**Kick-off: carton palletising robot**

Packing halls are asking us for one machine that takes cartons off a conveyor and stacks them on pallets, where two people now lift by hand. We will build a six-axis industrial robot arm with its pedestal and carton gripper. Volume is 1,500 a year.

**Work**
- Payload 50 kg at the tool flange, gripper included; cartons up to 40 kg.
- Reach 2,061 mm from the swivel axis to the wrist centre.
- Cartons from 300 × 200 mm upward. Neighbours stand tight, so only the top is free.
- Pallets of 1,200 × 800 mm lie on the floor, long side to the robot, near edge 800 mm from the swivel axis. Stacks reach 1,800 mm above the floor.
- Conveyor and pallets may stand on any side, so the arm needs its full turn. Half a turn, loaded and stretched out: 1.6 s at most.
- Customers also fit their own tools, with the load's centre up to 150 mm from the flange and 100 mm off its axis.

**Site**
- Concrete floor, anchoring allowed. Footprint within 1,100 × 850 mm, total mass under 1,100 kg.
- Moved by fork truck: tines 150 × 50 mm, 520 mm between centres.
- Cardboard dust: IP54.
- A power cut must neither drop the carton nor lose the arm's position.
- A worn wrist must come off on site within two hours.

**Interfaces**
- Tool flange ISO 9409-1-80-6-M8.
- Our existing controller: 400 V, 4.5 kVA mean draw, with cable hoods of size 24 B for power and 16 B for signals.
- Compressed air at 6 bar in an 8 mm hose.

**Money and means**
Works cost is to stay under €30,000 without the controller. We are machine builders with a machining and welding shop. Tooling money is €150,000 for the whole product, and our gear shop cuts only gears with parallel axes.

# The design

**What the stack asks of the arm**

The gripper is 144 mm deep and the wrist centre lies 175 mm above the flange. On the top layer the wrist centre therefore stands at 1,800 + 144 + 175 = 2,119 mm. The centre of the farthest 300 × 200 carton is √(1,500² + 450²) = 1,566 mm from the swivel axis.

Links of 870 mm and √(1,025² + 210²) = 1,046 mm, on a shoulder offset by 145 mm, give the 2,061 mm reach. With the arm on the floor its shoulder is at 540 mm, and at that wrist height it reaches only 1,230 mm. A 730 mm pedestal lifts the shoulder to 1,270 mm and the reach there to 1,863 mm.

**A pedestal that a truck can carry**

The pedestal is S235 plate, laser- or plasma-cut and welded. A casting would need a large pattern and give nothing back. Its top is faced to 23 mm after welding, so weld distortion does not reach the robot's seat. Two pockets, 187 mm wide and 105 mm high, take the tines.

The weight cannot hold the machine down: 939 kg × 9.81 × 0.375 m = 3,450 N·m, against a shoulder peak of 7,800 N·m. Twelve M16 anchors must do it, after twelve M20 screws have levelled the skids. The peak pulls four of them with 7,800 / (4 × 0.65) = 3,000 N each; their hold in the floor, with the arm's side forces, has to be worked out.

**Carrying the arm without a balancer**

In palletising, the worst steady load on the shoulder comes with the arm stretched and the gripper hanging. With estimated masses it is (90 × 0.44 + 95 × 1.0 + 55 × 1.5 + 50 × 1.92) × 9.81 ≈ 3,070 N·m. A 28 N·m motor through 139:1 at 80 % would give 3,110 N·m. That is 4 % short of the 3,230 that a customer's tool needs when it points outward at full stretch, so the motor has 33 N·m. It gives 33 × 139 × 0.8 ≈ 3,670 N·m, and the reducer is rated at 3,720. A spring balancer would allow a smaller motor, but it adds pivots, bulk and cost. The cost aim settles it: no balancer.

The elbow needs about 980 N·m, or 1,140 N·m with a tool pointing outward. It has 1,225 N·m.

Base, turret and lower arm are sand-cast ductile iron. The lower arm is a hollow beam with 13 mm walls. Its weakest section, about 168 × 92 mm with rounded corners, has a modulus of some 210,000 mm³, so even the full peak of 7,800 N·m would give it only 37 MPa, against a yield of at least 220. Fatigue at the core holes, with the swivel's sideways load, is still to be calculated. From the elbow outward the castings are A356-T6, since weight there loads two joints and the supply. Pressure dies would eat the tooling money, and they cannot form the closed hollows of lower arm and forearm. Sand cores can.

**A full turn with the cables inside**

A motor on the swivel axis would be simplest, but the cables would then have to wrap round the outside. I set the motor aside on the turret. It drives a 110-tooth gear round a tube of 60 mm bore, then a hollow 35:1 reducer. Each cable bundle lies in a loose 1.1 m turn in the base, which shares out the half turn.

Stretched and loaded, the arm has about 500 kg·m². The 4,900 N·m peak brings it to 180°/s in 0.32 s, so half a turn takes about 1.3 s.

A fixed stop would cost some of the turn by its own width. Instead a pin under the turret swings a lever against one of two buffers, about 1.5° past each end of the range.

**Wrist motors behind the gear case**

Two 6 kg motors out at the wrist would add 2 × 6 × 9.81 × 1.05 = 124 N·m at the elbow, and their cables would cross the roll axis. I put all three wrist motors behind the gear case, above the elbow. A hollow reducer turns the forearm. A 28 mm tube inside it drives the bend, and a 12 mm shaft inside the tube drives the twist.

| Axis | Needed with a customer's tool | Rated |
|---|---|---|
| Roll | 50 × 9.81 × 0.34 = 167 N·m | 280 N·m |
| Bend | 167 N·m | 260 N·m |
| Twist | 50 × 9.81 × 0.10 = 49 N·m | 150 N·m |

The twist could use a smaller motor. One type for all three makes 4,500 equal motors a year and one spare to stock, which serves the cost aim.

The twist shaft turns at 4,800 rpm. Held only near the tube's ends it would whirl at about 4,900 rpm. Two bronze bushes cut its free length from 548 to 332 mm and raise that to about 13,000 rpm.

Bend and twist use strain wave reducers. The shafts turn their corners through zerol mitre gears, bought in matched pairs because our gear shop cannot cut them. Our own spur gears are 16MnCr5, hobbed, case-hardened and ground.

**A wrist that comes off in one piece**

Forearm tube and wrist housing are one casting. Even if the elbow's whole 3,060 N·m peak reached its slimmest tube section, 92 mm outside and 76 mm inside, the stress would be 75 MPa, against a yield of 165. The payload at rest gives it about 6 MPa, where fatigue allows some 60.

Each long shaft ends in a spline, and a loose sleeve joins it to a stub that stays in the elbow with its gear and seals. Eight M10 screws release the whole unit, and both grease rooms stay shut.

**Holding any carton from above**

Side clamps lose, because neighbouring cartons leave them no room. Four 50 mm bellows cups, the simplest gripper, would hold 4 × 1,963 mm² × 0.074 MPa = 581 N, only 1.5 times a 40 kg carton. More cups would hold more, but their bellows let the carton swing in a fast turn. A foam pad with 77 cells covers even a 300 × 200 mm carton with 35 of them: 35 × 531 mm² × 0.074 MPa ≈ 1,370 N, or 3.5 times. A check valve shuts each uncovered cell, and the 42 open ones together leak about 2 l/min of the ejector's 100. In a tight row the pad must overhang a free side, or its outer cells lift the neighbours too.

At 85 kPa the lid and suction plate are drawn together with 256 × 386 mm × 0.085 MPa = 8.4 kN, so four spacers stand between them. The box is aluminium plate and bar, cut and drilled without special tooling.

**Power, signals and air**

Motors, brakes, encoders and reducers are bought. The motors have 400 V windings: at the axes' full speeds their back EMF is 270 to 310 V. The ejector sucks unless told to stop, so a power cut leaves the carton held while the air lasts. Spring-applied brakes are to hold the arm. Two lithium cells, each behind its own diode, keep the encoders' turn counts, even while one is changed.

**Building and servicing it**

The arm is built on a stand that leaves the base open underneath, so the harness can be fed down the tube and coiled from below. Turret, lower arm and elbow follow. Roll drive and wrist unit are built on the bench. The wired robot is then lowered onto two dowels and bolted with eight M20 screws.

**Check against the brief**

- *50 kg payload:* to be tested. The hanging case uses 84 % of the shoulder's rated torque. A stretched arm with its tool pointing outward needs about 3,230 N·m, or 88 %.
- *Customers' tools:* met at roll, bend and twist for the load at rest, as tabled. Met at the shoulder too, with 3,670 N·m against 3,230, if the controller's amplifier can feed the motor: its 33 N·m take 28 A, and that has to be checked. Not shown at the elbow: 1,140 N·m against 1,225 leaves 7 % on estimated masses. Its load must be weighed, and a heavier one needs a larger reducer.
- *Reach:* met, 2,061 mm. *Stack:* met for reach, 1,863 mm against 1,566 mm.
- *Full turn:* met, ±180°. *Half turn:* about 1.3 s, to be tested.
- *Carton grip:* 1,370 N straight down, to be tested on real board. A small, heavy carton may slip sideways at the swivel's full acceleration or full speed and need a slower move. At full speed and stretch 40 kg pull outward with 40 × 3.14² × 2.06 ≈ 810 N, which asks a friction of 810 / (1,370 − 390) = 0.83. The swivel's full acceleration, 4,900 / 500 = 9.8 rad/s², pushes just as hard across that pull. The controller must hold such cartons to a speed and an acceleration found by slip tests. Until then the half turn in 1.6 s counts as missed for them; may it take longer?
- *Footprint:* met, 990 × 750 mm of 1,100 × 850. *Mass:* met, 939 kg of 1,100 by estimate. *Fork pockets:* met, 523 mm between centres for tines at 520.
- *Flange, hoods and air:* met, with six M8 on 80 mm, sizes 24 B and 16 B, and an 8 mm union. *Mean draw of 4.5 kVA:* to be tested.
- *IP54:* lip seals, O-rings and gaskets are in place; to be tested.
- *Power cut:* met for the turn counts, by the cells. The brakes' torque isn't specified yet; the shoulder's must hold 3,230 / 139 ≈ 23 N·m. The normally open suction valve holds the carton only while air pressure lasts, so a long cut that also stops the compressor misses the target. A battery supply must let the controller set the carton down as soon as the mains fail; its size and cost have to be worked out.
- *Wrist off in two hours:* to be tested.
- *Cost:* not costed. Equal wrist motors, no balancer, sand castings and a plate pedestal serve it. Quotes must show the €30,000, and the €150,000 for tooling.

These weak spots stay open:

- The buffers take a slow overrun of about 120 J, not a full-speed crash of some 2,500 J at the swivel. The controller must brake before the end of the range; its safety limits have to be proved, or the stop must grow.
- If the air fails, a full load stays on for only about 12 s by estimate, so the controller sets it down in that time when the vacuum switch reports the fall, which is to be tested. A stopped arm cannot do that, so the robot works only inside a fence. A spring locks the gate, and the controller frees it only once no carton hangs.
- The gripper's hose and cable flex on radii down to about 16 mm near the ends of the wrist's travel, and are wear parts. The 5 mm cable needs about 40 mm, so its loop and clips must change.
- At the elbow's peak torque the roll bearing sees an estimated 2,130 N·m. That is over its 1,850 rating, though under the 3,700 allowed for moments. Its maker must confirm the life, or the elbow's peak be capped.

The model that follows has no battery supply, slip limits, fence or gate lock yet. Its release waits for the check of the shoulder's amplifier, for the open points above and for everything that keeps a carton from falling on someone.

design.py (build123d, millimetres) builds the pieces and their assembly, and ends with product, the parts list, where each made piece names the folder of its shop programs. Its other words: bodies: what moves as one, the first standing still; joins: how the copies of a body hold; joints: a tree, each at 0 in the pose drawn; stops: copies that meet at the end of a range; couples: gears, screws, belts and cables; followers: pushed along until they touch; order: each copy with the way it comes from, and how far; show: about six seconds of the product at work; stands: false if it is held, hung or bolted down; mounted: what a wall, door or bench holds; pushed: stays until it is moved on; carries: the load of its use; yearly: how many are made in a year; spec: the ratings, loads, sizes and flows of such a product; drives: what moves each axis; tools: tool points with their payload; harnesses: wires and cables with their ends, holds and runs, cut to length; tolerances: datums, sizes and fits that matter, by piece. Part 1 of 5:

FILE: design.py
"""Six-axis handling robot, 50 kg payload and 2061 mm reach, with its pedestal and foam vacuum gripper.

Each link is built in its own frame: x forward, y to the robot's left, z up when all axes stand at zero.
"""
import math
from collections import namedtuple

from build123d import *


# ---------------------------------------------------------------- kinds of sizes

Bolts = namedtuple("Bolts", "m length grip spots washer", defaults=(0,))  # grip: what the screws clamp, without their captive washer
Seat = namedtuple("Seat", "name plane d height cored inner lead", defaults=(0, 0, 0))  # a round floor; with a lead-in, an H7 bore
Pad = namedtuple("Pad", "name plane w h height corner", defaults=(11,))  # an oblong floor
Boss = namedtuple("Boss", "name plane size corner height margin")  # a square or round spigot, cleared so far all round
Spotface = namedtuple("Spotface", "name plane spots d height")  # floors for screw heads
Holes = namedtuple("Holes", "name plane spots d depth through pitch reamed", defaults=(True, 0, False))
Turned = namedtuple("Turned", "outside inside grooves edge recesses", defaults=((), (), 0.5, ()))  # (diameter, z) corners; grooves outside, recesses inside: (diameter, z, width)
Spigot = namedtuple("Spigot", "way x d length cast")  # a turned face with its pilot, on an end of that cast diameter
Bore = namedtuple("Bore", "corners recesses", defaults=((),))  # turned into the end of a casting: (diameter, x) from the mouth inward
BACKLASH, SPLINE_PLAY = 0.12, 0.03
Gear = namedtuple("Gear", "module teeth start end backlash", defaults=(BACKLASH,))
Key = namedtuple("Key", "shaft w h sunk length")  # DIN 6885 A
Bearing = namedtuple("Bearing", "bore outside width")
Mitre = namedtuple("Mitre", "module teeth face front back hub recess key")  # front, back: from the apex
WaveInput = namedtuple("WaveInput", "mitre bearing cover reach")  # reach: from the mitre's apex to the reducer's output face
Buffer = namedtuple("Buffer", "d height m stud")
Connector = namedtuple("Connector", "at window bolts hood")
Motor = namedtuple("Motor", "frame flange stator round_d round_to cap_d length pilot bolts shaft_length key tap sockets")
Socket = namedtuple("Socket", "plug d at out")
Reducer = namedtuple("Reducer", "carrier body flange flange_from flange_to pilot length mouth case_bolts carrier_bolts races", defaults=((12,),))
Clamp = namedtuple("Clamp", "bore centre bolts")
ORing = namedtuple("ORing", "d z cord")  # d: the bore that it seals in; its groove is 0.8 cords deep and 1.4 wide

PITCH = {3: 0.5, 4: 0.7, 5: 0.8, 6: 1, 8: 1.25, 10: 1.5, 12: 1.75, 16: 2, 20: 2.5}
CLEARANCE = {3: 3.4, 4: 4.5, 5: 5.5, 6: 6.6, 8: 9, 10: 11, 12: 13.5, 16: 17.5, 20: 22}
HEAD_D = {4: 7, 5: 8.5, 6: 10, 8: 13, 10: 16, 12: 18, 16: 24, 20: 30}  # ISO 4762
HEX_KEY = {4: 3, 5: 4, 6: 5, 8: 6, 10: 8, 12: 10, 16: 14, 20: 17}
WASHER_D, WASHER = {8: 15, 10: 18}, 1.6  # hardened, under the heads that bear on cast aluminium
PLUG_COLLAR, PLUG_HEAD, PLUG_SHANK, PLUG_KEY = 14, 4, 7, 5  # DIN 908 M10 x 1 on its gasket of 1 mm
PLUG_SEAT, GREASE_WAY, GREASE_WELL = 18, 8, 10
CENTRE = ((0, 0),)


def face_x(x, way=1, y=0, z=0):
    return Plane((x, y, z), x_dir=(0, 1, 0), z_dir=(way, 0, 0))


def face_y(y, way=1, x=0, z=0):
    return Plane((x, y, z), x_dir=(1, 0, 0), z_dir=(0, way, 0))


def face_z(z, way=1, x=0, y=0):
    return Plane((x, y, z), x_dir=(1, 0, 0), z_dir=(0, 0, way))


def spun(plane, angle):
    return Plane(plane.location * Rot(0, 0, angle))


def round_x(x, r, angle):
    """The plane that touches a cylinder about x; the angle runs from y to z."""
    return Plane((x, *polar(r, angle)), x_dir=(1, 0, 0), z_dir=(0, *polar(1, angle)))


def polar(r, angle):
    return r * math.cos(math.radians(angle)), r * math.sin(math.radians(angle))


def on_circle(d, angles):
    return tuple(polar(d / 2, a) for a in angles)


def circle_of(count, d, start=0):
    return on_circle(d, [start + k * 360 / count for k in range(count)])


def corners(u, v):
    return (u, v), (-u, v), (-u, -v), (u, -v)


def oblong(u0, u1, v0, v1, r=0):
    return (u0, v0, r), (u1, v0, r), (u1, v1, r), (u0, v1, r)


def from_behind(bolts):
    return bolts._replace(spots=tuple((u, -v) for u, v in bolts.spots))


def engaged(bolts):
    return bolts.length - bolts.grip - bolts.washer


def cleared(name, plane, bolts):
    return Holes(name, plane, bolts.spots, CLEARANCE[bolts.m], bolts.grip)


def tapped(name, plane, bolts, through=0):
    depth = through or math.ceil(engaged(bolts) + 2 * PITCH[bolts.m])
    return Holes(name, plane, bolts.spots, bolts.m, depth, bool(through), PITCH[bolts.m])


def grease_port(plane, spots, depth):
    return Holes("grease port", plane, spots, 10, depth, True, 1)  # M10 x 1


def angled_port(seat, height, floor):
    """A grease port in a flank. Its way ends in a well that is drilled into the floor of a reducer's seat"""
    return [Holes("grease well", floor, CENTRE, GREASE_WELL, GREASE_WELL / 2 + 1 - floor.to_local_coords(seat.origin).Z, False),
            Spotface("plug seat", seat, CENTRE, PLUG_SEAT, height),
            Holes("grease way", seat, CENTRE, GREASE_WAY, -seat.to_local_coords(floor.origin).Z, False),
            grease_port(seat, CENTRE, PLUG_SHANK + 3)._replace(through=False)]


def buffer_stud(plane, buffer, through=0):
    return tapped("buffer stud", plane, Bolts(buffer.m, buffer.stud, 0, CENTRE), through)


def zero_slot(face, angle, inner, outer, depth=5):
    """A key slot in a rim. With the axis at zero, a gauge key enters this slot and its mate across the joint"""
    floor = Plane(spun(face, angle).location * Pos((inner + outer) / 2, 0, -depth))
    return Pad("zero slot", floor, outer - inner, 6, depth, 2.5)


# ---------------------------------------------------------------- axes

PEDESTAL_HEIGHT = 730
SHOULDER_HEIGHT, SHOULDER_OFFSET = 540, 145
ARM_LENGTH, ELBOW_OFFSET = 870, 210
FOREARM_LENGTH, FLANGE_DISTANCE = 1025, 175
SWIVEL_RANGE, SHOULDER_RANGE, ELBOW_RANGE, OVERRUN = (-180, 180), (-90, 135), (-80, 206), 1  # the buffers stand so far past the ranges
SWIVEL, SHOULDER, ELBOW = 74, -16, -7.5
TILT = ELBOW - SHOULDER  # brings the flange level
GRIPPER_TURN = -4

BASE = Pos(0, 0, PEDESTAL_HEIGHT) * Rot(0, 0, 180)
TURRET = BASE * Rot(0, 0, SWIVEL)
ARM = TURRET * Pos(SHOULDER_OFFSET, 0, SHOULDER_HEIGHT) * Rot(0, SHOULDER, 0)
CASING = ARM * Pos(0, 0, ARM_LENGTH) * Rot(0, -ELBOW, 0)
FOREARM = CASING * Pos(0, 0, ELBOW_OFFSET)
HEAD = FOREARM * Pos(FOREARM_LENGTH, 0, 0)
WRIST = HEAD * Rot(0, TILT, 0)
TOOL = WRIST * Pos(0, 0, -FLANGE_DISTANCE) * Rot(0, 0, GRIPPER_TURN - 180 - SWIVEL)

STOCK, DRAFT = 3, 1.5  # on castings
PILOT_PLAY, RUNNING_PLAY, FLOATING = 0.06, 0.1, 0.02  # floating: of a bearing ring that must slide as its housing warms
DOWEL_PRESS, PIN_PRESS, CUP_PRESS, CARTRIDGE_PRESS = 0.02, 0.025, 0.03, 0.06  # in the widest bore a cartridge keeps 0.015 at 70 C
N7, P7, P9 = 0.02, 0.04, 0.02  # bearing seats and keyseats are so much under their size; in aluminium P7 keeps 0.014 at 70 C
K5, H6 = 0.01, 0.01  # ground journals are so much over theirs, and motor shafts so much under
GASKET, GASKET_GAP = 1.5, 1.2  # free, and squeezed by a fifth
REAMING, LEAD_IN = 0.2, 0.8
EDGE_BREAK = 0.3  # the mill breaks the large pieces' open cut edges by so much; they are drawn square
SMALL_BUFFER, LARGE_BUFFER = Buffer(30, 20, 8, 12), Buffer(40, 20, 10, 12)  # each is met on its face, with 20 to 33 MPa at peak torque

# ---------------------------------------------------------------- bought drive units

KEY_35, KEY_24, KEY_19 = Key(35, 10, 8, 5, 40), Key(24, 8, 7, 4, 28), Key(19, 6, 6, 3.5, 20)
KEY_25, KEY_20, KEY_12 = Key(25, 8, 5, 3.1, 16), Key(20, 6, 6, 3.5, 14), Key(12, 4, 4, 2.5, 10)  # the low form, DIN 6885-3, on the hollow shaft
KEY_RUN_OUT, CHIP_ROOM = 7, 6  # a blind keyway is so much longer than its key, and ends in an undercut so wide
BEARINGS = {"6001": Bearing(12, 28, 8), "6005": Bearing(25, 47, 12), "6805": Bearing(25, 37, 7),
            "6808": Bearing(40, 52, 7), "6011": Bearing(55, 90, 18), "6804": Bearing(20, 32, 7), "6901": Bearing(12, 24, 6)}
SEALED_BEARINGS = ("6005", "6011")  # they shut a grease room or stand outside one; the others let the grease through
BEARING_PLAY = {"6808": "C4"}  # for its tight seat; the others are C3
NEEDLE, NEEDLE_LIP = Bearing(12.04, 15.16, 8.4), 0.7
NEEDLE_CUP = Bearing(15.2, 16, 10)
THRUST_BEARING, THRUST_WASHER = Bearing(12.1, 26, 4), Bearing(12.1, 20, 1.5)
SHIM, SHIM_D = 0.5, {12: 18, 20: 28, 25: 35}  # DIN 988: the shim behind a mitre gear sets its mesh, the one before it takes up the play
FLOAT_SHIMS, END_FLOAT = Bearing(12.1, 18, 1), 0.1  # a pack of 0.2 to 1.8, chosen to leave the twist shaft this float
STEADY_BUSH = Bearing(12.06, 15 + DOWEL_PRESS, 16)  # two on the twist shaft, which runs at 4800 rpm and then whirls only above 12000
CIRCLIPS = {12: (11.5, 1, 16.5), 20: (19, 1.2, 23.6), 25: (23.9, 1.2, 31), 40: (37.5, 1.75, 44)}  # DIN 471: groove, thickness, mean outside of the tapering ring
BORE_CIRCLIP, BORE_GROOVE = Bearing(41, 49.5, 1.75), 1.85  # JV 47, with its lugs turned outward, in the groove of DIN 472
TUBE_SEAL, SHAFT_SEAL, BEND_SEAL = Bearing(68, 85, 8), Bearing(28, 40, 7), Bearing(45, 58, 7)  # DIN 3760
NEEDLE_SEAL = Bearing(12, 16, 3)

MOTOR_PILOT, MOTOR_COLLAR = 5, 6  # lengths in front of a motor's flange
FRAME_180 = Bolts(12, 35, 20, circle_of(4, 200, 45))  # 180 frame: pilot 114.3, circle 200
FRAME_130 = Bolts(8, 25, 12, circle_of(4, 145, 45))  # 130 frame: pilot 110, circle 145
FRAME_100 = Bolts(6, 20, 11, circle_of(4, 115, 45))  # 100 frame: pilot 95, circle 115
SWIVEL_MOTOR = Motor(180, 20, 135, 172, 175, 88, 208, 114.3, FRAME_180, 60, KEY_35, 12,
                     (Socket("M23 6", 26, (108, 20, 110), (0, 1, 0)), Socket("M12 8", 14, (-102, 20, 165), (0, 0, -1))))
SHOULDER_MOTOR = Motor(180, 20, 158, 140, 223, 88, 238, 114.3, FRAME_180, 60, KEY_35, 8,
                       (Socket("M23 6", 26, (-108, -25, 118), (0, 1, 0)), Socket("M12 8", 14, (-30, 80, 190), (0, 1, 0))))
ELBOW_MOTOR = Motor(130, 12, 140, 116, 185, 84, 210, 110, FRAME_130, 45, KEY_24, 6,
                    (Socket("M23 6", 26, (-92, 0, 115), (-1, 0, 0)), Socket("M12 8", 14, (-78, 0, 170), (-1, 0, 0))))
WRIST_MOTOR = Motor(100, 11, 105, 92, 135, 72, 155, 95, FRAME_100, 32, KEY_19, 6,
                    (Socket("M17 6", 20, (64, 16, 108), (0, 0, 1)), Socket("M12 8", 14, (60, -18, 140), (0, 0, 1))))

CASE_GAP = 8  # a reducer's case stands so far back from its output face
SWIVEL_REDUCER = Reducer(250, 296, 348, 38, 70, 296, 96, 246,
                         Bolts(12, 100, 78, on_circle(322, [s * a for s in (1, -1) for a in range(48, 133, 14)])),
                         Bolts(16, 50, 25, circle_of(10, 200)))
SHOULDER_REDUCER = Reducer(210, 245, 295, 62, 90, 245, 122, 130, Bolts(12, 50, 28, circle_of(16, 272)),
                           Bolts(16, 45, 22, on_circle(170, [a + b for a in (60, 180, 300) for b in (-18, 0, 18)])))
ELBOW_REDUCER = Reducer(160, 182, 220, 33, 53, 182, 80, 100, Bolts(10, 40, 20, circle_of(12, 202)),
                        Bolts(12, 45, 25, on_circle(132, [a + b for a in (60, 180, 300) for b in (-17, 0, 17)])))
# The roll unit is of the heavy series, with its two main bearings set wide apart. Forearm, wrist and payload tilt it with 750 N m at rest,
# 1390 N m in a start to full speed and 2130 N m at the elbow's peak torque.
ROLL_REDUCER = Reducer(132, 152, 182, 47, 67, 152, 74, 56, Bolts(8, 30, 16, circle_of(12, 167, 15)), Bolts(8, 35, 22, circle_of(12, 114), WASHER), (12, 58))
# Hat-type strain wave units: size 40 is 170 by 51 and size 32 is 142 by 42, and the cover with the input bearing adds to that.
BEND_REDUCER = Reducer(112, 140, 170, 27, 47, 135, 51, 32, Bolts(5, 30, 20, circle_of(12, 158, 15)), Bolts(8, 25, 9, circle_of(8, 88), WASHER))
TWIST_REDUCER = Reducer(96, 116, 142, 17, 37, 110, 42, 24, Bolts(5, 30, 20, circle_of(8, 132, 22.5)), Bolts(6, 12, 3.5, circle_of(12, 66, 15)))
SWIVEL_RATIO, ROLL_RATIO, BEND_RATIO, TWIST_RATIO = 35, 60, 80, 80
SWIVEL_INPUT, ROLL_INPUT = (104 - PILOT_PLAY, 74, 6, 107), (62 - PILOT_PLAY, 38, -41, ROLL_REDUCER.length - 2)  # hollow input shafts: diameter, bore, from, to
RING_PINS = 46  # of the shoulder and elbow reducers
CRANK_ANGLES = (0, 120, 240)
SHOULDER_CRANK, ELBOW_CRANK = Gear(1.5, 54, 12, 26), Gear(1.25, 51, 10, 20)
BEND_MITRE, BEND_INPUT_MITRE = Mitre(2, 32, 10, 34, 55.5, 37, 38, KEY_25), Mitre(2, 32, 10, 27, 41, 34, 38, KEY_20)
TWIST_MITRE = Mitre(2, 18, 7, 14.5, 25.5, 21, 19, KEY_12)


def keyway_reach(key):
    return key.shaft / 2 - key.sunk + key.h + 0.3


def undercut(key):
    """The recess in which the slotting tool breaks its chip at the end of a blind keyway."""
    return math.ceil(2 * keyway_reach(key) + 1), key.length + KEY_RUN_OUT, CHIP_ROOM


# ---------------------------------------------------------------- pedestal

PLATE, WEB_PLATE, TOP_PLATE, TOP_STOCK = 20, 12, 23, 2  # the robot's seat is faced into the top after welding
TOP_LENGTH, TOP_WIDTH = 550, 490
CHEEK_Y, CHEEK_HALF, CHEEK_KNEE = 228, 495, 140  # outer face, half length, where the slope starts
FORK_FROM, FORK_TO, FORK_HEIGHT = 168, 355, 105
SKID_LENGTH = 750
GUSSET_HEIGHT, GUSSET_TOE, GUSSET_TOP, GUSSET_LAND = 200, 45, 20, 5
WEB_X = 250
MIDDLE_ANCHORS, MIDDLE_JACKS = corners(105, 325), corners(65, 325) + corners(143, 325)
OUTER_ANCHORS = ((15, 325), (15, -325), (25, 100), (25, -100))
OUTER_JACKS = ((25, 150), (25, -150))
JACK_LENGTH = 60
SKID_X = (FORK_TO + CHEEK_HALF) / 2
FOOT_BOLTS = Bolts(20, 55, 33, corners(130, 170) + corners(195, 148))
FOOT_WASHER = Bearing(21, 37, 3)  # ISO 7089
FOOT_DOWELS, FOOT_DOWEL, FOOT_DOWEL_PROUD = corners(163, 160)[::2], (16, 40), 18
TOP_CUTS = [Holes("tooling holes", face_z(TOP_PLATE + TOP_STOCK), corners(240, 230) + corners(80, 230), 6.5, TOP_PLATE + TOP_STOCK),
            Pad("robot seat", face_z(TOP_PLATE), TOP_LENGTH + 10, TOP_WIDTH - 70, TOP_STOCK, 0), tapped("robot bolts", face_z(TOP_PLATE), FOOT_BOLTS, TOP_PLATE),
            Holes("dowels", face_z(TOP_PLATE), FOOT_DOWELS, FOOT_DOWEL[0] - DOWEL_PRESS, TOP_PLATE, True, 0, True)]


def skid_cuts(anchors, jacks):
    return [Holes("anchor holes", face_z(PLATE), anchors, 18, PLATE), Holes("levelling screws", face_z(PLATE), jacks, 20, PLATE, True, PITCH[20])]


MIDDLE_SKID_CUTS, OUTER_SKID_CUTS = skid_cuts(MIDDLE_ANCHORS, MIDDLE_JACKS), skid_cuts(OUTER_ANCHORS, OUTER_JACKS)

# ---------------------------------------------------------------- harness clamps, hose clips and earth screws

CLAMP_LENGTH, CLAMP_WIDTH, CLAMP_CAP = 54, 26, 18
CLAMP_SPOTS = ((19, 0), (-19, 0))
LOW_CLAMP = Clamp(24, 22, Bolts(6, 50, 40, CLAMP_SPOTS))
TALL_CLAMP = Clamp(LOW_CLAMP.bore, 62, Bolts(6, 90, 80, CLAMP_SPOTS))
TURRET_CLAMP = TALL_CLAMP._replace(bore=19)
BASE_CLAMP = LOW_CLAMP._replace(bore=TURRET_CLAMP.bore)
STAY_CLAMP = LOW_CLAMP._replace(bolts=LOW_CLAMP.bolts._replace(length=55))  # its screws pass through the stay too
HOSE_D, TOOL_HOSE_D, TOOL_CABLE_D = 8, 6, 5
CLIP_BORE, CLIP_EYE, CLIP_WIDTH, CLIP_BOLT = 12, (14, 0, 8), 14, Bolts(6, 12, 3, CENTRE)
LUG, EARTH_WASHER = 1.5, Bearing(5.3, 10, 0.6)
EARTH_BOLT = Bolts(5, 8, LUG + EARTH_WASHER.width, CENTRE)


def clamp_seat(plane, height, through=0):
    return [Pad("clamp seat", plane, CLAMP_LENGTH + 10, CLAMP_WIDTH + 10, height), tapped("clamp screws", plane, LOW_CLAMP.bolts, through)]


# ---------------------------------------------------------------- base

FOOT_LENGTH, FOOT_WIDTH, FOOT_HEIGHT, FOOT_CORNER = 450, 396, 30, 45
DRUM_R, DRUM_TOP_R, BASE_HEIGHT, BASE_WALL = 187, 180, 205, 18
BUTTRESS_LENGTH, BUTTRESS_WIDTH, BUTTRESS_HEIGHT = 344, 290, 176
BOX_X, BOX_HALF, BOX_HEIGHT, BOX_WALL = -355, 125, 203, 14
WINDOW_HALF, WINDOW_FROM, WINDOW_TO = 102, 22, 182
DECK_UNDER, DECK_SEAT, DECK_TOP, DECK_WELL = 145, 170, 175, 308
TUBE_COLLAR, TUBE_TOP = 76, 316
TUBE_O_RING = ORing(68, 8, 2)
CABLE_TUBE = Turned([(68, 0), (68, 16), (TUBE_COLLAR, 16), (TUBE_COLLAR, 19.8), (68, 19.8), (68, 160), (63.6, 166)], [(60, 0), (60, 166)],  # DIN 3760 lead-in
                    [(TUBE_O_RING.d - 1.6 * TUBE_O_RING.cord, TUBE_O_RING.z - 0.7 * TUBE_O_RING.cord, 1.4 * TUBE_O_RING.cord)], 1)
MOUTH_D, MOUTH_HEIGHT, MOUTH_BORE, MOUTH_FLARE, MOUTH_EDGE = 106, 14, 54, 13, 2  # the bell mouth under the cable tube
MOUTH_SPIGOT, MOUTH_BOLTS = (59.7, 14), Bolts(4, 16, 9, circle_of(3, 93))
MOUTH_SCREW_SEAT = face_z(-MOUTH_BOLTS.grip, -1)
MOUTH_CUTS = [Spotface("screw seats", MOUTH_SCREW_SEAT, MOUTH_BOLTS.spots, 8, MOUTH_HEIGHT - MOUTH_BOLTS.grip), cleared("screws", MOUTH_SCREW_SEAT, MOUTH_BOLTS)]
HATCH_X, HATCH_TOP, HATCH_LENGTH, HATCH_WIDTH = -224, 206, 60, 170
HATCH_SHEET, HATCH_OPENING = 3, (30, 130, 10)
HATCH_BOLTS = Bolts(6, 12, HATCH_SHEET + GASKET_GAP, corners(21, 76))
# The swivel's stop. A pin under the turret's front swings the lever's nose aside until a wing meets its buffer, so the axis has its full turn.
# The buffer takes 120 J, the stretched and loaded arm at 40 degrees a second. Beyond that the tough pin bends, at 50 to 65 kN, before lever, lug or boss
# give way; it takes 550 J more, the arm at half speed, and is then renewed. From higher speeds the controller's safe limits brake ahead of the range's end.
STOP_PIN_D, STOP_PIN_LENGTH, STOP_PIN_R = 25, 80, 218
STOP_PIN_PRESS = 0.04  # H7/r6: the pin hangs by this fit alone
STOP_PIN = Turned([(STOP_PIN_D + STOP_PIN_PRESS, 0), (STOP_PIN_D + STOP_PIN_PRESS, STOP_PIN_LENGTH)], edge=1)
LEVER_X, LEVER_Z, LEVER_THICKNESS, LEVER_SWING = -300, 218, 20, 22
LEVER_NOSE, NOSE_HALF, WING_BACK, WING_REACH = 116, 13, 13, 62  # from the pivot: the wing's face, and its buffer's axis
PIVOT_D, PIVOT_DEPTH = 30, 34
PIVOT = Turned([(PIVOT_D + PIN_PRESS, -PIVOT_DEPTH), (PIVOT_D + PIN_PRESS, 0), (34, 0), (34, LEVER_THICKNESS + 0.4), (68, LEVER_THICKNESS + 0.4), (68, 32)], edge=1)
LEVER_BORE = Seat("pivot bore", face_z(-1), 34 + 2 * RUNNING_PLAY, LEVER_THICKNESS + 1, 30, 30, 1)
LUG_X, LUG_Y, LUG_WIDTH, LUG_TOP = LEVER_X - WING_BACK - LARGE_BUFFER.height, 74, 70, 249
SWIVEL_STOPS = [face_x(LUG_X, 1, y, LEVER_Z + LEVER_THICKNESS / 2) for y in (WING_REACH, -WING_REACH)]
PANEL = face_x(BOX_X, -1, 0, 102)
PANEL_WIDTH, PANEL_HEIGHT, PANEL_SHEET = 240, 198, 6
PANEL_BOLTS = Bolts(6, 16, PANEL_SHEET + GASKET_GAP, corners(111, 75) + corners(40, 90) + ((111, 0), (-111, 0)))
BASE_CLAMPS = [spun(face_z(BOX_WALL, 1, HATCH_X, y), 90) for y in (38, -38)]  # a driver reaches their screws through the hatch, beside the stop lever
# One dowel places the base. The other only clocks it, in a slot that points at the first
DOWEL_HOLE, DOWEL_SLOT = (Plane((x, y, 0), x_dir=(x, y, 0), z_dir=(0, 0, -1)) for x, y in FOOT_DOWELS)
DOWEL_DEPTH, DOWEL_SLOT_SIZE = FOOT_DOWEL_PROUD + 2, (20, FOOT_DOWEL[0] + PILOT_PLAY)
# The swivel's grease goes in under the reducer, between two of its screws, and out at the turret's plugs
SWIVEL_PORT, SWIVEL_WELL = face_y(-178, -1, 0, 156), (0, -100)
BASE_CUTS = [
    Pad("foot", face_z(0, -1, -68), 620, 420, 2 * STOCK + 1),
    Spotface("reducer screw seats", face_z(DECK_UNDER, -1), SWIVEL_REDUCER.carrier_bolts.spots, 28, STOCK + 1),
    Holes("dowel", DOWEL_HOLE, CENTRE, FOOT_DOWEL[0] + FLOATING, DOWEL_DEPTH, False, 0, True),
    Pad("dowel slot", DOWEL_SLOT.offset(-DOWEL_DEPTH), *DOWEL_SLOT_SIZE, DOWEL_DEPTH, 7),
    Seat("bell mouth seat", face_z(DECK_UNDER, -1), MOUTH_D + 2, STOCK + 1, 56, 56),
    tapped("bell mouth screws", face_z(DECK_UNDER, -1), MOUTH_BOLTS),
    Seat("reducer pilot", face_z(DECK_SEAT), SWIVEL_REDUCER.carrier, DECK_TOP - DECK_SEAT, 56, 56, 1),
    Seat("tube collar", face_z(DECK_SEAT - 4), TUBE_COLLAR + 1, 4, 56, 56),
    Seat("tube bore", face_z(DECK_UNDER - STOCK - 1), 68 + PILOT_PLAY, 25, 56, 56, 1),
    cleared("reducer screws", face_z(DECK_SEAT), SWIVEL_REDUCER.carrier_bolts),
    Spotface("bolt seats", face_z(FOOT_HEIGHT), FOOT_BOLTS.spots, 39, 12),
    cleared("bolt holes", face_z(FOOT_HEIGHT), FOOT_BOLTS._replace(grip=FOOT_HEIGHT)),
    zero_slot(face_z(BASE_HEIGHT), 270, 164, 184),
    Seat("lever seat", face_z(LEVER_Z, 1, LEVER_X), 74, STOCK + 1),
    Seat("pivot bore", face_z(WINDOW_TO - 1, 1, LEVER_X), PIVOT_D, LEVER_Z - WINDOW_TO + 1, 0, 0, 1),
    *[Pad("buffer seat", face_z(BOX_HEIGHT + 3, 1, LUG_X + 12, y), 24, LUG_WIDTH + 16, LUG_TOP - BOX_HEIGHT, 9) for y in (LUG_Y, -LUG_Y)],
    Pad("hatch face", face_z(HATCH_TOP, 1, HATCH_X), HATCH_LENGTH + 14, HATCH_WIDTH + 20, STOCK),
    tapped("hatch screws", face_z(HATCH_TOP, 1, HATCH_X), HATCH_BOLTS),
    *[tapped("clamp screws", p.reverse().offset(BOX_WALL), TALL_CLAMP.bolts, BOX_WALL) for p in BASE_CLAMPS],
    Pad("panel face", PANEL, 280, 320, 7),
    *[buffer_stud(stop.reverse().offset(LUG_X - BOX_X), LARGE_BUFFER, LUG_X - BOX_X) for stop in SWIVEL_STOPS],
    tapped("panel screws", PANEL, PANEL_BOLTS),
    *angled_port(SWIVEL_PORT, 6, face_z(DECK_SEAT, 1, *SWIVEL_WELL)),
]

# The connector plate; u runs to the robot's left and v downward.
POWER = Connector((-72, 0), (35, 112), Bolts(4, 10, 4, corners(16, 65)), (43, 120, 46))  # heavy-duty connector housing, size 24 B
SIGNAL = Connector((-18, 0), (35, 82), Bolts(4, 10, 4, corners(16, 51.5)), (43, 93, 46))  # and size 16 B
AIR_INLET, TOOL_INLET, EARTH_STUD = (70, 50), (38, 48), (14, 70)
BOARD_AT, BOARD_SIZE, BOARD_THICKNESS = (55, -30), (84, 84), 1.6
BOARD_HOLES, SPACER = corners(37, 37), 12
# Two cells, each behind its own diode, lie on the board's back under a cover of their own. One keeps the turn counts while the other is changed.
CELL_YS, CELL, CELL_AXIS = (30, 12), (14.5, 50.5), 10  # ER14505, size AA; its axis lies so far from the board
HOLDER, HOLDER_FLOOR, HOLDER_SPOTS = (57, 16.6, 14), 1.5, ((-23.25, -6), (23.25, 6))
CELL_HOLES = [(x, y + v) for y in CELL_YS for x, v in HOLDER_SPOTS]
BATTERY_AT, BATTERY_WINDOW = (BOARD_AT[0], BOARD_AT[1] - sum(CELL_YS) / 2), (62, 48, 4)
BATTERY_COVER, BATTERY_SHEET = (86, 64, 5), 2
BATTERY_BOLTS = Bolts(4, 8, BATTERY_SHEET + GASKET_GAP, corners(37, 26))
CELL_PAD = (40, 32, 3)  # foam on the cover, squeezed by a third on the cells
SOCKET_HEIGHT, SOCKET_DEPTH, GLAND_LENGTH, GLAND_HEIGHT = 26, 12, 24, 24
AIR_HOLE, UNION_NOSE, UNION_TAIL = 14.5, 14, 17
COUPLER_HOLE, COUPLER_NOSE, COUPLER_TAIL = 12.5, 8, 15  # M12 feed-through of the gripper's cable

# ---------------------------------------------------------------- turret

DISC_R, DISC_UNDER, DISC_TOP = 205, DECK_SEAT + SWIVEL_REDUCER.flange_to, 324
GEAR_ROOM_D, GEAR_ROOM_TOP = 288, 302
CENTRE_GEAR, SWIVEL_PINION = Gear(2.5, 110, 0, 20), Gear(2.5, 30, 154, 176)
CENTRE_GEAR_Z = 274
CENTRE_BOLTS = Bolts(6, 20, 9, circle_of(8, 89))
CENTRE_BLANK = Turned([(280, 0), (280, 20)], [(104, 0), (104, 3), (74, 3), (74, 12), (236, 12), (236, 20)])
CENTRE_CUTS = [cleared("screws", face_z(12), CENTRE_BOLTS)]
SWIVEL_MOTOR_X = -CENTRE_GEAR.module * (CENTRE_GEAR.teeth + SWIVEL_PINION.teeth) / 2
SWIVEL_SEAT = face_z(455, 1, SWIVEL_MOTOR_X)
NECK_R, SEAT_HALF, SEAT_UNDER = 60, 92, 424
NECK_RIB_X, NECK_RIB_Y, NECK_RIB_HALF = -156, 72, 11
NECK_SCREWS = [face_y(SEAT_HALF - 1, 1, NECK_RIB_X, 438), face_y(NECK_RIB_Y - 1, 1, NECK_RIB_X, 368)]  # they keep the threads for a user's cable clips clean
PINION_BEARING_Z = 100  # in front of the motor's collar
SWIVEL_PINION_BLANK = Turned([(53, 0), (53, 82), (55 + K5, 82), (55 + K5, PINION_BEARING_Z), (62, PINION_BEARING_Z), (62, 154), (80, 154), (80, 176)],
                             [(35, 0), (35, 58), (13.5, 58), (13.5, 130), (20, 130), (20, 176)], recesses=[undercut(KEY_35)])
SHOULDER_R, SHOULDER_LIP, SHOULDER_CARRIER_Y = 167, -90, -150
SHOULDER_CASE_Y = SHOULDER_CARRIER_Y + SHOULDER_REDUCER.flange_to
SHOULDER_SEAT = spun(face_y(0, 1, SHOULDER_OFFSET, SHOULDER_HEIGHT), 23)
COLUMN = ((62, 310), (150, 250), (184, 250), (270, 440), (48, 440), (62, 385, 60))
COLUMN_POCKET = ((80, 334, 8), (134, 334, 6), (140, 344), (206, 344, 6), (230, 396, 6), (145, 372, 100), (78, 392, 6))
RIB_FOOT, RIB_TIP = ((140, -20), (196, -20), (168, 112, 8), (144, 122, 8)), ((284, -20), (308, -20), (304, 5, 4), (286, 6, 4))
RIB_FROM, RIB_TO = 312, 520
SHELF = ((60, 396, 6), (215, 396), (225, 412), (60, 412, 6))
CROWN_LUG = ((132, 690), (182, 690), (176, 730, 10), (138, 730, 10))
ARM_STOP, ARM_STOP_BOSS = face_x(113, 1, -128, 192), 54  # a milled pad that stands clear of the lower arm's flank
ARM_AT_STOP = Pos(SHOULDER_OFFSET, 0, SHOULDER_HEIGHT) * Rot(0, SHOULDER_RANGE[1] + OVERRUN, 0)
STOP_FACE = Plane(ARM_AT_STOP * ARM_STOP.offset(LARGE_BUFFER.height).reverse().location)  # the forward buffer meets that pad flat
REAR_STOP_FACE = face_z(431, 1, SWIVEL_MOTOR_X, -140)
STOP_LUG = ((140, 262), (178, 262), (213, 285, 4), (170, 332, 4), (140, 318))
REAR_STOP_LUG = oblong(SWIVEL_MOTOR_X - 28, SWIVEL_MOTOR_X + 28, 372, 438, 8)
PIN_BOSS, PIN_SEAT = oblong(190, 243, 243, 312, 8), face_z(247, -1, STOP_PIN_R)
RIM_POCKET = oblong(-52, 38, -304, -258, 10)
COLLAR_D, COLLAR_TOP = 96, 334  # round the harnesses' seal
HARNESS_SEAL, SEAL_SQUEEZE, SEAL_HOLES = (76, 15), 3.4, {"arm": (0, -12), "turret": (0, 14)}
SEAL_SLIT = 0.2  # from each way to the rim: the seal is opened round the bundles, and its bore presses it shut
CROWN_SCREW, BLANKING_SCREW = face_y(0, 1, 157, 716), Bolts(8, 10, 0, CENTRE)  # it keeps the thread for a shipping brace clean
DOG_FACES = [Plane((*polar(DISC_R - 3, a), 280), x_dir=(0, 0, 1), z_dir=(*polar(1, a), 0)) for a in (65, 138)]
DOG_SIZE, DOG_BOLTS = (64, 28, 20), Bolts(8, 25, 11, ((18, 0), (-18, 0)))  # cams for the cell's optional zone switch; the hard stop is the pin and lever
TURRET_CLAMPS = [face_z(DISC_TOP - 5, 1, -21, -186), face_z(DISC_TOP - 4, 1, 20, 112)]
TURRET_PORTS, SHOULDER_PORT = ((-60, 105), (60, -125)), ((0, -106),)


def on_shoulder(y):
    return face_y(y, -1, SHOULDER_OFFSET, SHOULDER_HEIGHT)


TURRET_CUTS = [
    Seat("underside", face_z(DISC_UNDER, -1), 2 * DISC_R + 10, 8, 270, 270),
    Seat("swivel reducer pilot", face_z(DISC_UNDER + 28, -1), SWIVEL_REDUCER.pilot, 28, GEAR_ROOM_D, GEAR_ROOM_D, 1),
    Seat("seal face", face_z(GEAR_ROOM_TOP + 1, -1), 100, 2, 70, 70),
    Seat("seal seat", face_z(GEAR_ROOM_TOP + 9, -1), TUBE_SEAL.outside, 8, 70, 70, 1),
    Seat("harness seal bore", face_z(COLLAR_TOP + 1, -1), HARNESS_SEAL[0], COLLAR_TOP - GEAR_ROOM_TOP - 8, 70, 70),
    Spotface("stop pin seat", PIN_SEAT, CENTRE, 34, 8),
    Holes("stop pin", PIN_SEAT, CENTRE, STOP_PIN_D, LEVER_Z + STOP_PIN_LENGTH - PIN_SEAT.origin.Z, False, 0, True),
    zero_slot(face_z(DISC_UNDER, -1), 90, 193, 209),
    Pad("swivel motor face", SWIVEL_SEAT, 200, 200, 7),
    Seat("swivel motor pilot", SWIVEL_SEAT.offset(-7), SWIVEL_MOTOR.pilot, 7, 80, 80, 1),
    Seat("way for the bearing", SWIVEL_SEAT.offset(-80), 94, 73, 84, 84, 1),
    Seat("pinion bearing seat", SWIVEL_SEAT.offset(-PINION_BEARING_Z - MOTOR_COLLAR - 1), 90 + FLOATING, 27, 84, 84, 1.5),  # the drive slides in and out by hand
    tapped("swivel motor screws", SWIVEL_SEAT, FRAME_180, 34),
    Spotface("swivel screw seats", face_z(DISC_UNDER + SWIVEL_REDUCER.case_bolts.grip), SWIVEL_REDUCER.case_bolts.spots, 21, 16),
    cleared("swivel screws", face_z(DISC_UNDER, -1), SWIVEL_REDUCER.case_bolts),
    Spotface("plug seats", face_z(DISC_TOP - 4), TURRET_PORTS, PLUG_SEAT, 10),
    grease_port(face_z(DISC_TOP - 4), TURRET_PORTS, 19),
    *[cut for p in TURRET_CLAMPS for cut in clamp_seat(p, 6)],
    Seat("shoulder motor face", SHOULDER_SEAT, 246, STOCK + 1),
    Seat("shoulder motor pilot", SHOULDER_SEAT.offset(-30), SHOULDER_MOTOR.pilot, 30, 104, 104, 1),
    Holes("shoulder motor screws", SHOULDER_SEAT, FRAME_180.spots, 12, 18, False, PITCH[12]),
    grease_port(SHOULDER_SEAT, SHOULDER_PORT, 28),
    Seat("shoulder lip", on_shoulder(SHOULDER_LIP), 2 * SHOULDER_R + 6, STOCK + 1, 280, 280),
    zero_slot(on_shoulder(SHOULDER_LIP), 180, 157, 171),
    Seat("shoulder reducer face", on_shoulder(SHOULDER_CASE_Y), SHOULDER_REDUCER.flange + 3, 30, 290, 230),
    Seat("shoulder reducer pilot", on_shoulder(-26), SHOULDER_REDUCER.pilot, 34, 237, 104, 1),
    tapped("shoulder reducer screws", on_shoulder(SHOULDER_CASE_Y), SHOULDER_REDUCER.case_bolts),
    *[cut for p in DOG_FACES for cut in (Spotface("dog seat", p, ((0, 0), (-21, 0), (21, 0)), 38, 4), tapped("dog screws", p, DOG_BOLTS))],
    *[cut for p in (STOP_FACE, REAR_STOP_FACE) for cut in (Spotface("buffer seat", p, CENTRE, LARGE_BUFFER.d + 2, 6), buffer_stud(p, LARGE_BUFFER))],
    tapped("brace thread", CROWN_SCREW, BLANKING_SCREW),
    *[cut for p in NECK_SCREWS for cut in (Spotface("clip seat", p, CENTRE, 15, 2), tapped("clip thread", p, BLANKING_SCREW))],
]
SHOULDER_PINION, ELBOW_PINION = Gear(1.5, 18, 116, 134), Gear(1.25, 17, 87, 101)
SHOULDER_PINION_BLANK = Turned([(52, 0), (52, 66), (22, 66), (22, 116), (30, 116), (30, 134)], [(35, 0), (35, 58), (9, 58), (9, 134)], recesses=[undercut(KEY_35)])
ELBOW_PINION_BLANK = Turned([(40, 0), (40, 50), (17, 50), (17, 87), (23.75, 87), (23.75, 101)], [(24, 0), (24, 43), (6.6, 43), (6.6, 101)], recesses=[undercut(KEY_24)])

# ---------------------------------------------------------------- lower arm

# z along the arm, outer y, inner y, half width
ARM_ROWS = ((40, -168, -99, 146), (120, -180, -99, 122), (200, -198, -99, 98), (280, -213, -101, 85), (360, -226, -114, 82),
            (440, -235, -133, 82), (520, -236, -144, 84), (600, -233, -147, 88), (680, -226, -146, 94), (760, -207, -137, 103),
            (840, -160, -112, 106))
ARM_CORNER, ARM_WALL = 20, 13
CORE_HOLES, CORE_HOLE_D = ((0, 310), (0, 582)), 76
HUB_IN, HUB_OUT = -92, -178
ELBOW_R, TOP_HUB_IN, TOP_HUB_OUT, ELBOW_CARRIER_Y = 121, -97, -168, -115
STOP_EAR = ((0, 100), (0, 159), (-66, 157, 40), (-140, 100, 100), (*polar(160, 168), 6), polar(100, 168))
ARM_RIB = oblong(-170, -133, 672, 702, 8)
ARM_LUG = oblong(-150, -112, 192, 222, 6)
LABEL_PAD = ((372, -116), (440, -133), (506, -142))  # z, and y of the beam's inner face
LABEL_HALF, LABEL_HEIGHT = 50, 4
ARM_SCREW = face_y(-101, 1, 10, 232)
ARM_CLAMPS = [face_y(-242, -1, 20, z) for z in (290, 620)]
GUARD_SHEET, GUARD_WIDTH, GUARD_DEPTH, GUARD_LENGTH = 1.5, 66, 32, 360
GUARD_SPOTS = corners(CLAMP_SPOTS[0][0], (ARM_CLAMPS[1].origin.Z - ARM_CLAMPS[0].origin.Z) / 2)
GUARD_CUTS = [Holes("screws", face_z(GUARD_SHEET), GUARD_SPOTS, CLEARANCE[LOW_CLAMP.bolts.m], GUARD_SHEET)]
# The elbow's stop: a horn on the elbow housing carries a buffer on each flank, and these meet the two ends of the stop ear.
HORN_ANGLE, HORN_R, HORN_HALF, HORN_Y, HORN_END = 255, 147, 16, -111, -125
EAR_FACES = [Plane(spun(face_y(-132, 1, 0, ARM_LENGTH), -HORN_ANGLE - limit - side * OVERRUN).location * Pos(HORN_R + 6, side * (40 - HORN_HALF - SMALL_BUFFER.height)))
             for side, limit in zip((-1, 1), ELBOW_RANGE)]
SCREW_FACES = {SHOULDER_REDUCER: 196, ELBOW_REDUCER: 152}  # in the hubs' recesses; they leave the chamfer mill room beside the cast wall
ARM_EARTH = spun(face_y(-233, -1, -25, 500), -90)
ARM_CUTS = [
    Seat("shoulder rim", face_y(HUB_IN), 2 * SHOULDER_R + 10, 7, 280, 280),
    Seat("room for screw heads", face_y(-104), 298, 12, 290, 250),
    Seat("shoulder carrier pilot", face_y(SHOULDER_CARRIER_Y), SHOULDER_REDUCER.carrier, 5, 0, 0, 1),
    Seat("elbow rim", face_y(TOP_HUB_IN, 1, 0, ARM_LENGTH), 2 * ELBOW_R + 10, 7, 180, 180),
    *[Pad("stop face", p, 60, 80, 36, 7) for p in EAR_FACES],
    zero_slot(face_y(HUB_IN), 180, 157, 171),
    zero_slot(face_y(TOP_HUB_IN, 1, 0, ARM_LENGTH), 180, 113, 125),
    Seat("stop pad", ARM_STOP, ARM_STOP_BOSS + 14, STOCK + 5),
    Spotface("brace seat", ARM_SCREW, CENTRE, 14, 6),
    tapped("brace thread", ARM_SCREW, BLANKING_SCREW, ARM_WALL),
    Seat("elbow carrier pilot", face_y(ELBOW_CARRIER_Y, 1, 0, ARM_LENGTH), ELBOW_REDUCER.carrier, 5, 0, 0, 1),
    *[cut for p, reducer in ((face_y(SHOULDER_CARRIER_Y - 22, -1), SHOULDER_REDUCER), (face_y(ELBOW_CARRIER_Y - 25, -1, 0, ARM_LENGTH), ELBOW_REDUCER))
      for cut in (Seat("screw face", p, SCREW_FACES[reducer], STOCK + 2), grease_port(p, CENTRE, reducer.carrier_bolts.grip),
                  cleared("carrier screws", p.reverse().offset(reducer.carrier_bolts.grip), reducer.carrier_bolts._replace(grip=reducer.carrier_bolts.grip + STOCK)))],
    *[cut for p in ARM_CLAMPS for cut in (Pad("clamp seat", p, 110, 56, 6), tapped("clamp screws", p, LOW_CLAMP.bolts))],
    Pad("earth seat", ARM_EARTH, 50, 24, 5),
    tapped("earth screw", ARM_EARTH, EARTH_BOLT, ARM_WALL),
]

# ---------------------------------------------------------------- elbow housing and its spur gears

ELBOW_LIP, ELBOW_CASE_Y = -95, ELBOW_CARRIER_Y + ELBOW_REDUCER.flange_to
CASE_REAR, CASE_ROOM, CASE_FRONT, CASE_R, CASE_SIDE, CASE_BORE = 145, 161, 235, 124, 122, 170
# The neck between the hub and the gear case is solid: a web on the hub's side of the parting, and a gusset on the motor's side.
NECK_FRONT = ((96, -50), (142, 58, 70))
ELBOW_WEB, WEB_DEPTH = ((40, -50), *NECK_FRONT, (212, 128), (212, 146), (100, 146, 60), (-10, 104), (0, 70)), 82
NECK_GUSSET, GUSSET_SLOPE = (*NECK_FRONT, (188, 104), (52, 104), (96, 50, 80)), Plane((120, 0, -4), z_dir=(-0.2, 1, -0.7))
NECK_DISH = face_y(-WEB_DEPTH, -1, 108, 94)  # it thins the heaviest place of the casting
HORN = spun(face_y(0, -1, *polar(HORN_R, HORN_ANGLE)), HORN_ANGLE)
HORN_FACES = [Plane(HORN.location * face_y(side * HORN_HALF, side, 0, -HORN_Y).location) for side in (1, -1)]
HORN_ROOT = -94  # the horn's root stays behind the lip, where the lower arm's stop ear passes
HORN_SCREW = face_y(0, 1, *polar(HORN_R - 8, HORN_ANGLE))
# Gears: z runs forward from each one's rear face. Pinions: z runs forward from the motor's collar. All
ROLL_GEAR, BEND_GEAR, TWIST_GEAR = Gear(2, 48, 0, 14), Gear(2, 42, 0, 15), Gear(2, 30, 0, 12)
ROLL_PINION, BEND_PINION, TWIST_PINION = Gear(2, 30, 50, 64), Gear(2, 36, 31, 47), Gear(2, 33, 14, 28)
ROLL_GEAR_X, BEND_GEAR_X, TWIST_GEAR_X = 200, 183, 165
BAY_ROOM = 8  # each pinion's cored bay ends so far in front of it
ROLL_GEAR_BOLTS = Bolts(4, 16, 8, circle_of(6, 51))
ROLL_GEAR_BLANK = Turned([(100, 0), (100, 14), (72, 14), (72, 17)], [(37 - N7, 0), (37 - N7, 7), (33, 7), (33, 14), (62, 14), (62, 17)])
ROLL_GEAR_CUTS = [Spotface("screw seats", face_z(6, -1), ROLL_GEAR_BOLTS.spots, 8, 6), cleared("screws", face_z(6, -1), ROLL_GEAR_BOLTS)]
BEND_GEAR_BLANK = Turned([(88, 0), (88, 15), (28.5, 15), (28.5, 16.5)], [(25, 0), (25, 16.5)], edge=0.3)
TWIST_GEAR_BLANK = Turned([(64, 0), (64, 12)], [(12, 0), (12, 12)])
# The screw presses each pinion on its motor's collar with 15 kN, through a thick washer that is centred in the bore; on the two long pinions it lies sunk.
PINION_HUB, END_WASHER_D, END_WASHER_RIM, END_WASHER_SPIGOT = 32, 26, 5, 1.5
END_WASHER = Turned([(KEY_19.shaft - RUNNING_PLAY, -END_WASHER_SPIGOT), (KEY_19.shaft - RUNNING_PLAY, 0), (END_WASHER_D, 0), (END_WASHER_D, END_WASHER_RIM)],
                    [(CLEARANCE[6], -END_WASHER_SPIGOT), (CLEARANCE[6], END_WASHER_RIM)], edge=0.3)


def tip_d(gear):
    return gear.module * (gear.teeth + 2)


def washer_seat(gear):
    return gear.end if gear is TWIST_PINION else gear.end - END_WASHER_RIM - 1

def pinion_blank(gear):
    tip, seat = tip_d(gear), washer_seat(gear)
    sink = [(END_WASHER_D + 1, seat), (END_WASHER_D + 1, gear.end)] if seat < gear.end else []
    return Turned([(PINION_HUB, 0), (PINION_HUB, gear.start), (tip, gear.start), (tip, gear.end)], [(KEY_19.shaft, 0), (KEY_19.shaft, seat), *sink])


def between_centres(a, b):
    return a.module * (a.teeth + b.teeth) / 2


# gear, pinion, where the motor stands round the forearm's axis, how it is turned, length of the pinion's screw
WRIST_STAGES = {"roll": (ROLL_GEAR, ROLL_PINION, -36, 0, 50), "bend": (BEND_GEAR, BEND_PINION, 46, 0, 35), "twist": (TWIST_GEAR, TWIST_PINION, 180, -90, 20)}
WRIST_MOTOR_AT = {axis: polar(between_centres(s[0], s[1]), s[2]) for axis, s in WRIST_STAGES.items()}
WRIST_SEATS = {axis: face_x(CASE_REAR, -1, y, ELBOW_OFFSET + z) for axis, (y, z) in WRIST_MOTOR_AT.items()}
ROLL_HOUSING_BOLTS = Bolts(8, 35, 20, on_circle(222, range(0, 301, 30)), WASHER)
TOP_CLAMP = spun(face_z(ELBOW_OFFSET + 135, 1, 190, 55), 65)
BRACKET_FACE = face_y(CASE_SIDE, 1, CASE_REAR, ELBOW_OFFSET)
BRACKET_SHEET, STAY_SHEET = 4, 6
BRACKET_BOLTS = Bolts(6, 12, BRACKET_SHEET, ((9, -85), (9, 0), (9, 85)))
TAB_U, TAB_HALF, TAB_HEIGHT, OUTLET_HEIGHT = -62, 28, 48, 32  # the bracket's bent tab
OUTLETS = ((AIR_HOLE, -13), (COUPLER_HOLE, 13))  # for the gripper's air and cable: hole, v
BRACKET_OUTLINE = ((17, -104, 4), (17, 100, 4), (0, 115), (0, 170, 6), (-72, 170, 6), (-72, 95), (-52, 80), (-52, TAB_HALF), (TAB_U + BRACKET_SHEET, TAB_HALF),
                   (TAB_U + BRACKET_SHEET, -TAB_HALF), (-52, -TAB_HALF), (-52, -104, 6))
CASE_PORTS = ((50, -56), (62, 5))
ELBOW_PORT = ((0, 76),)
STAY_OUTLINE = ((218, 76, 4), (170, 98, 20), (120, 100, 60), (60, 118, 100), (-85, 118, 6), (-85, 88, 6), (55, 88, 100), (150, 55, 30), (160, 30, 4), (192, 16, 4))
ELBOW_EARTH, ELBOW_CLIP = spun(face_y(0, 1, -74, 32), 180), spun(face_y(CASE_SIDE, 1, 224, ELBOW_OFFSET + 22), -115)
CASE_CHAMFER, CASE_O_RING = 2.7, ORing(172.7, -0.8, 2)  # squeezed by a fifth in the chamfer of the gear room's bore
ELBOW_CUTS = [
    Seat("elbow lip", face_y(ELBOW_LIP, -1), 2 * ELBOW_R + 6, STOCK + 1, 200, 200),
    Seat("elbow reducer face", face_y(ELBOW_CASE_Y, -1), ELBOW_REDUCER.flange + 3, 33, 215, 170),
    Seat("elbow reducer pilot", face_y(-32, -1), ELBOW_REDUCER.pilot, 30, 174, 174, 1),
    tapped("elbow reducer screws", face_y(ELBOW_CASE_Y, -1), ELBOW_REDUCER.case_bolts),
    zero_slot(face_y(ELBOW_LIP, -1), 180, 114, 125),
    *[Spotface("buffer seat", p, CENTRE, SMALL_BUFFER.d + 4, 6) for p in HORN_FACES],
    buffer_stud(HORN_FACES[0], SMALL_BUFFER, 2 * HORN_HALF + 8),
    Seat("elbow motor face", face_y(0), 190, STOCK + 1),
    Seat("elbow motor pilot", face_y(-27), ELBOW_MOTOR.pilot, 27, 100, 100, 1),
    tapped("elbow motor screws", face_y(0), FRAME_130),
    tapped("earth screw", ELBOW_EARTH, EARTH_BOLT),
    tapped("brace thread", HORN_SCREW, BLANKING_SCREW),
    grease_port(face_y(0), ELBOW_PORT, 26),
    Pad("bracket face", face_y(CASE_SIDE, 1, 190, ELBOW_OFFSET), 120, 260, STOCK + 1),
    tapped("bracket screws", BRACKET_FACE, BRACKET_BOLTS),
    tapped("clip screw", ELBOW_CLIP, CLIP_BOLT),
    grease_port(BRACKET_FACE, CASE_PORTS, 44),
    Pad("front face", face_x(CASE_FRONT, 1, 0, ELBOW_OFFSET), 280, 290, 7),
    Seat("roll housing pilot", face_x(CASE_FRONT - 8, 1, 0, ELBOW_OFFSET), CASE_BORE, 8, 160, 160, CASE_CHAMFER),
    tapped("roll housing screws", face_x(CASE_FRONT, 1, 0, ELBOW_OFFSET), ROLL_HOUSING_BOLTS),
    *[Pad("wrist motor face", p, 103, 103, 6, 6) for p in WRIST_SEATS.values()],
    *[cut for axis, p in WRIST_SEATS.items()
      for cut in (Seat("wrist motor pilot", p.offset(-6), WRIST_MOTOR.pilot, 6, 0, 0, 0.5),
                  Seat("way for the pinion", p.offset(-13), tip_d(WRIST_STAGES[axis][1]) + 4, 7), tapped("wrist motor screws", p, FRAME_100))],
    Pad("clamp seat", TOP_CLAMP, 190, 190, 8),
    tapped("clamp screws", TOP_CLAMP, LOW_CLAMP.bolts),
]

# ---------------------------------------------------------------- roll housing and forearm; (diameter, x) corners

ROLL_CARRIER_X = CASE_FRONT + ROLL_HOUSING_BOLTS.grip
ROOT_X, FOREARM_X = ROLL_CARRIER_X + ROLL_REDUCER.flange_to, 410
ROOT_LENGTH, ROOT_SEAL_Z, ROOT_BEARING_Z, SHAFT_BEARING = FOREARM_X - ROOT_X, 13, 21, BEARINGS["6005"]
ROLL_FLANGE_D, SHROUD_D, SHROUD_BORE, SHROUD_X = 244, 206, 186, ROOT_X + 6
SIDE_CLAMP_ANGLE = 135
SIDE_CLAMP = round_x(287, 118, SIDE_CLAMP_ANGLE)
CROWN_ANGLE, CROWN_R = 75, 148
ROLL_HOUSING_CUTS = [
    Seat("carrier pilot", face_x(ROLL_CARRIER_X), ROLL_REDUCER.carrier, 5, 70, 70, 1),
    cleared("carrier screws", face_x(ROLL_CARRIER_X), ROLL_REDUCER.carrier_bolts),
    Spotface("carrier screw seats", face_x(ROLL_CARRIER_X - ROLL_REDUCER.carrier_bolts.grip, -1), ROLL_REDUCER.carrier_bolts.spots, 16, 6),
    Spotface("screw seats", face_x(ROLL_CARRIER_X), ROLL_HOUSING_BOLTS.spots, 16, 14),
    zero_slot(face_x(SHROUD_X), 180, 91, 105),
    cleared("screws", face_x(ROLL_CARRIER_X), ROLL_HOUSING_BOLTS),
    Pad("clamp seat", SIDE_CLAMP, 110, 50, 6),
    tapped("clamp screws", SIDE_CLAMP, LOW_CLAMP.bolts),
]
ROLL_SPIGOT = Spigot(-1, CASE_FRONT, CASE_BORE - PILOT_PLAY - RUNNING_PLAY, 7, 2 * CROWN_R + 1)
FOREARM_BOLTS = Bolts(10, 40, 15, circle_of(8, 132), WASHER)
ROOT = Turned([(182, 0), (182, 16), (172, 22), (158, ROOT_LENGTH)],
              [(152, 0), (152, 9), (32, 9), (32, ROOT_SEAL_Z), (SHAFT_SEAL.outside, ROOT_SEAL_Z), (SHAFT_SEAL.outside, ROOT_BEARING_Z),
               (SHAFT_BEARING.outside - N7, ROOT_BEARING_Z), (SHAFT_BEARING.outside - N7, 39), (100, 39), (100, ROOT_LENGTH)],
              edge=1, recesses=[(BORE_CIRCLIP.outside, ROOT_BEARING_Z + SHAFT_BEARING.width, BORE_GROOVE)])
ROLL_PORT, ROLL_WELL = face_x(-82, -1, 0, 26), face_z(ROOT.inside[1][1], -1, -66)  # between two flutes, on the reducer's side away from the gear case
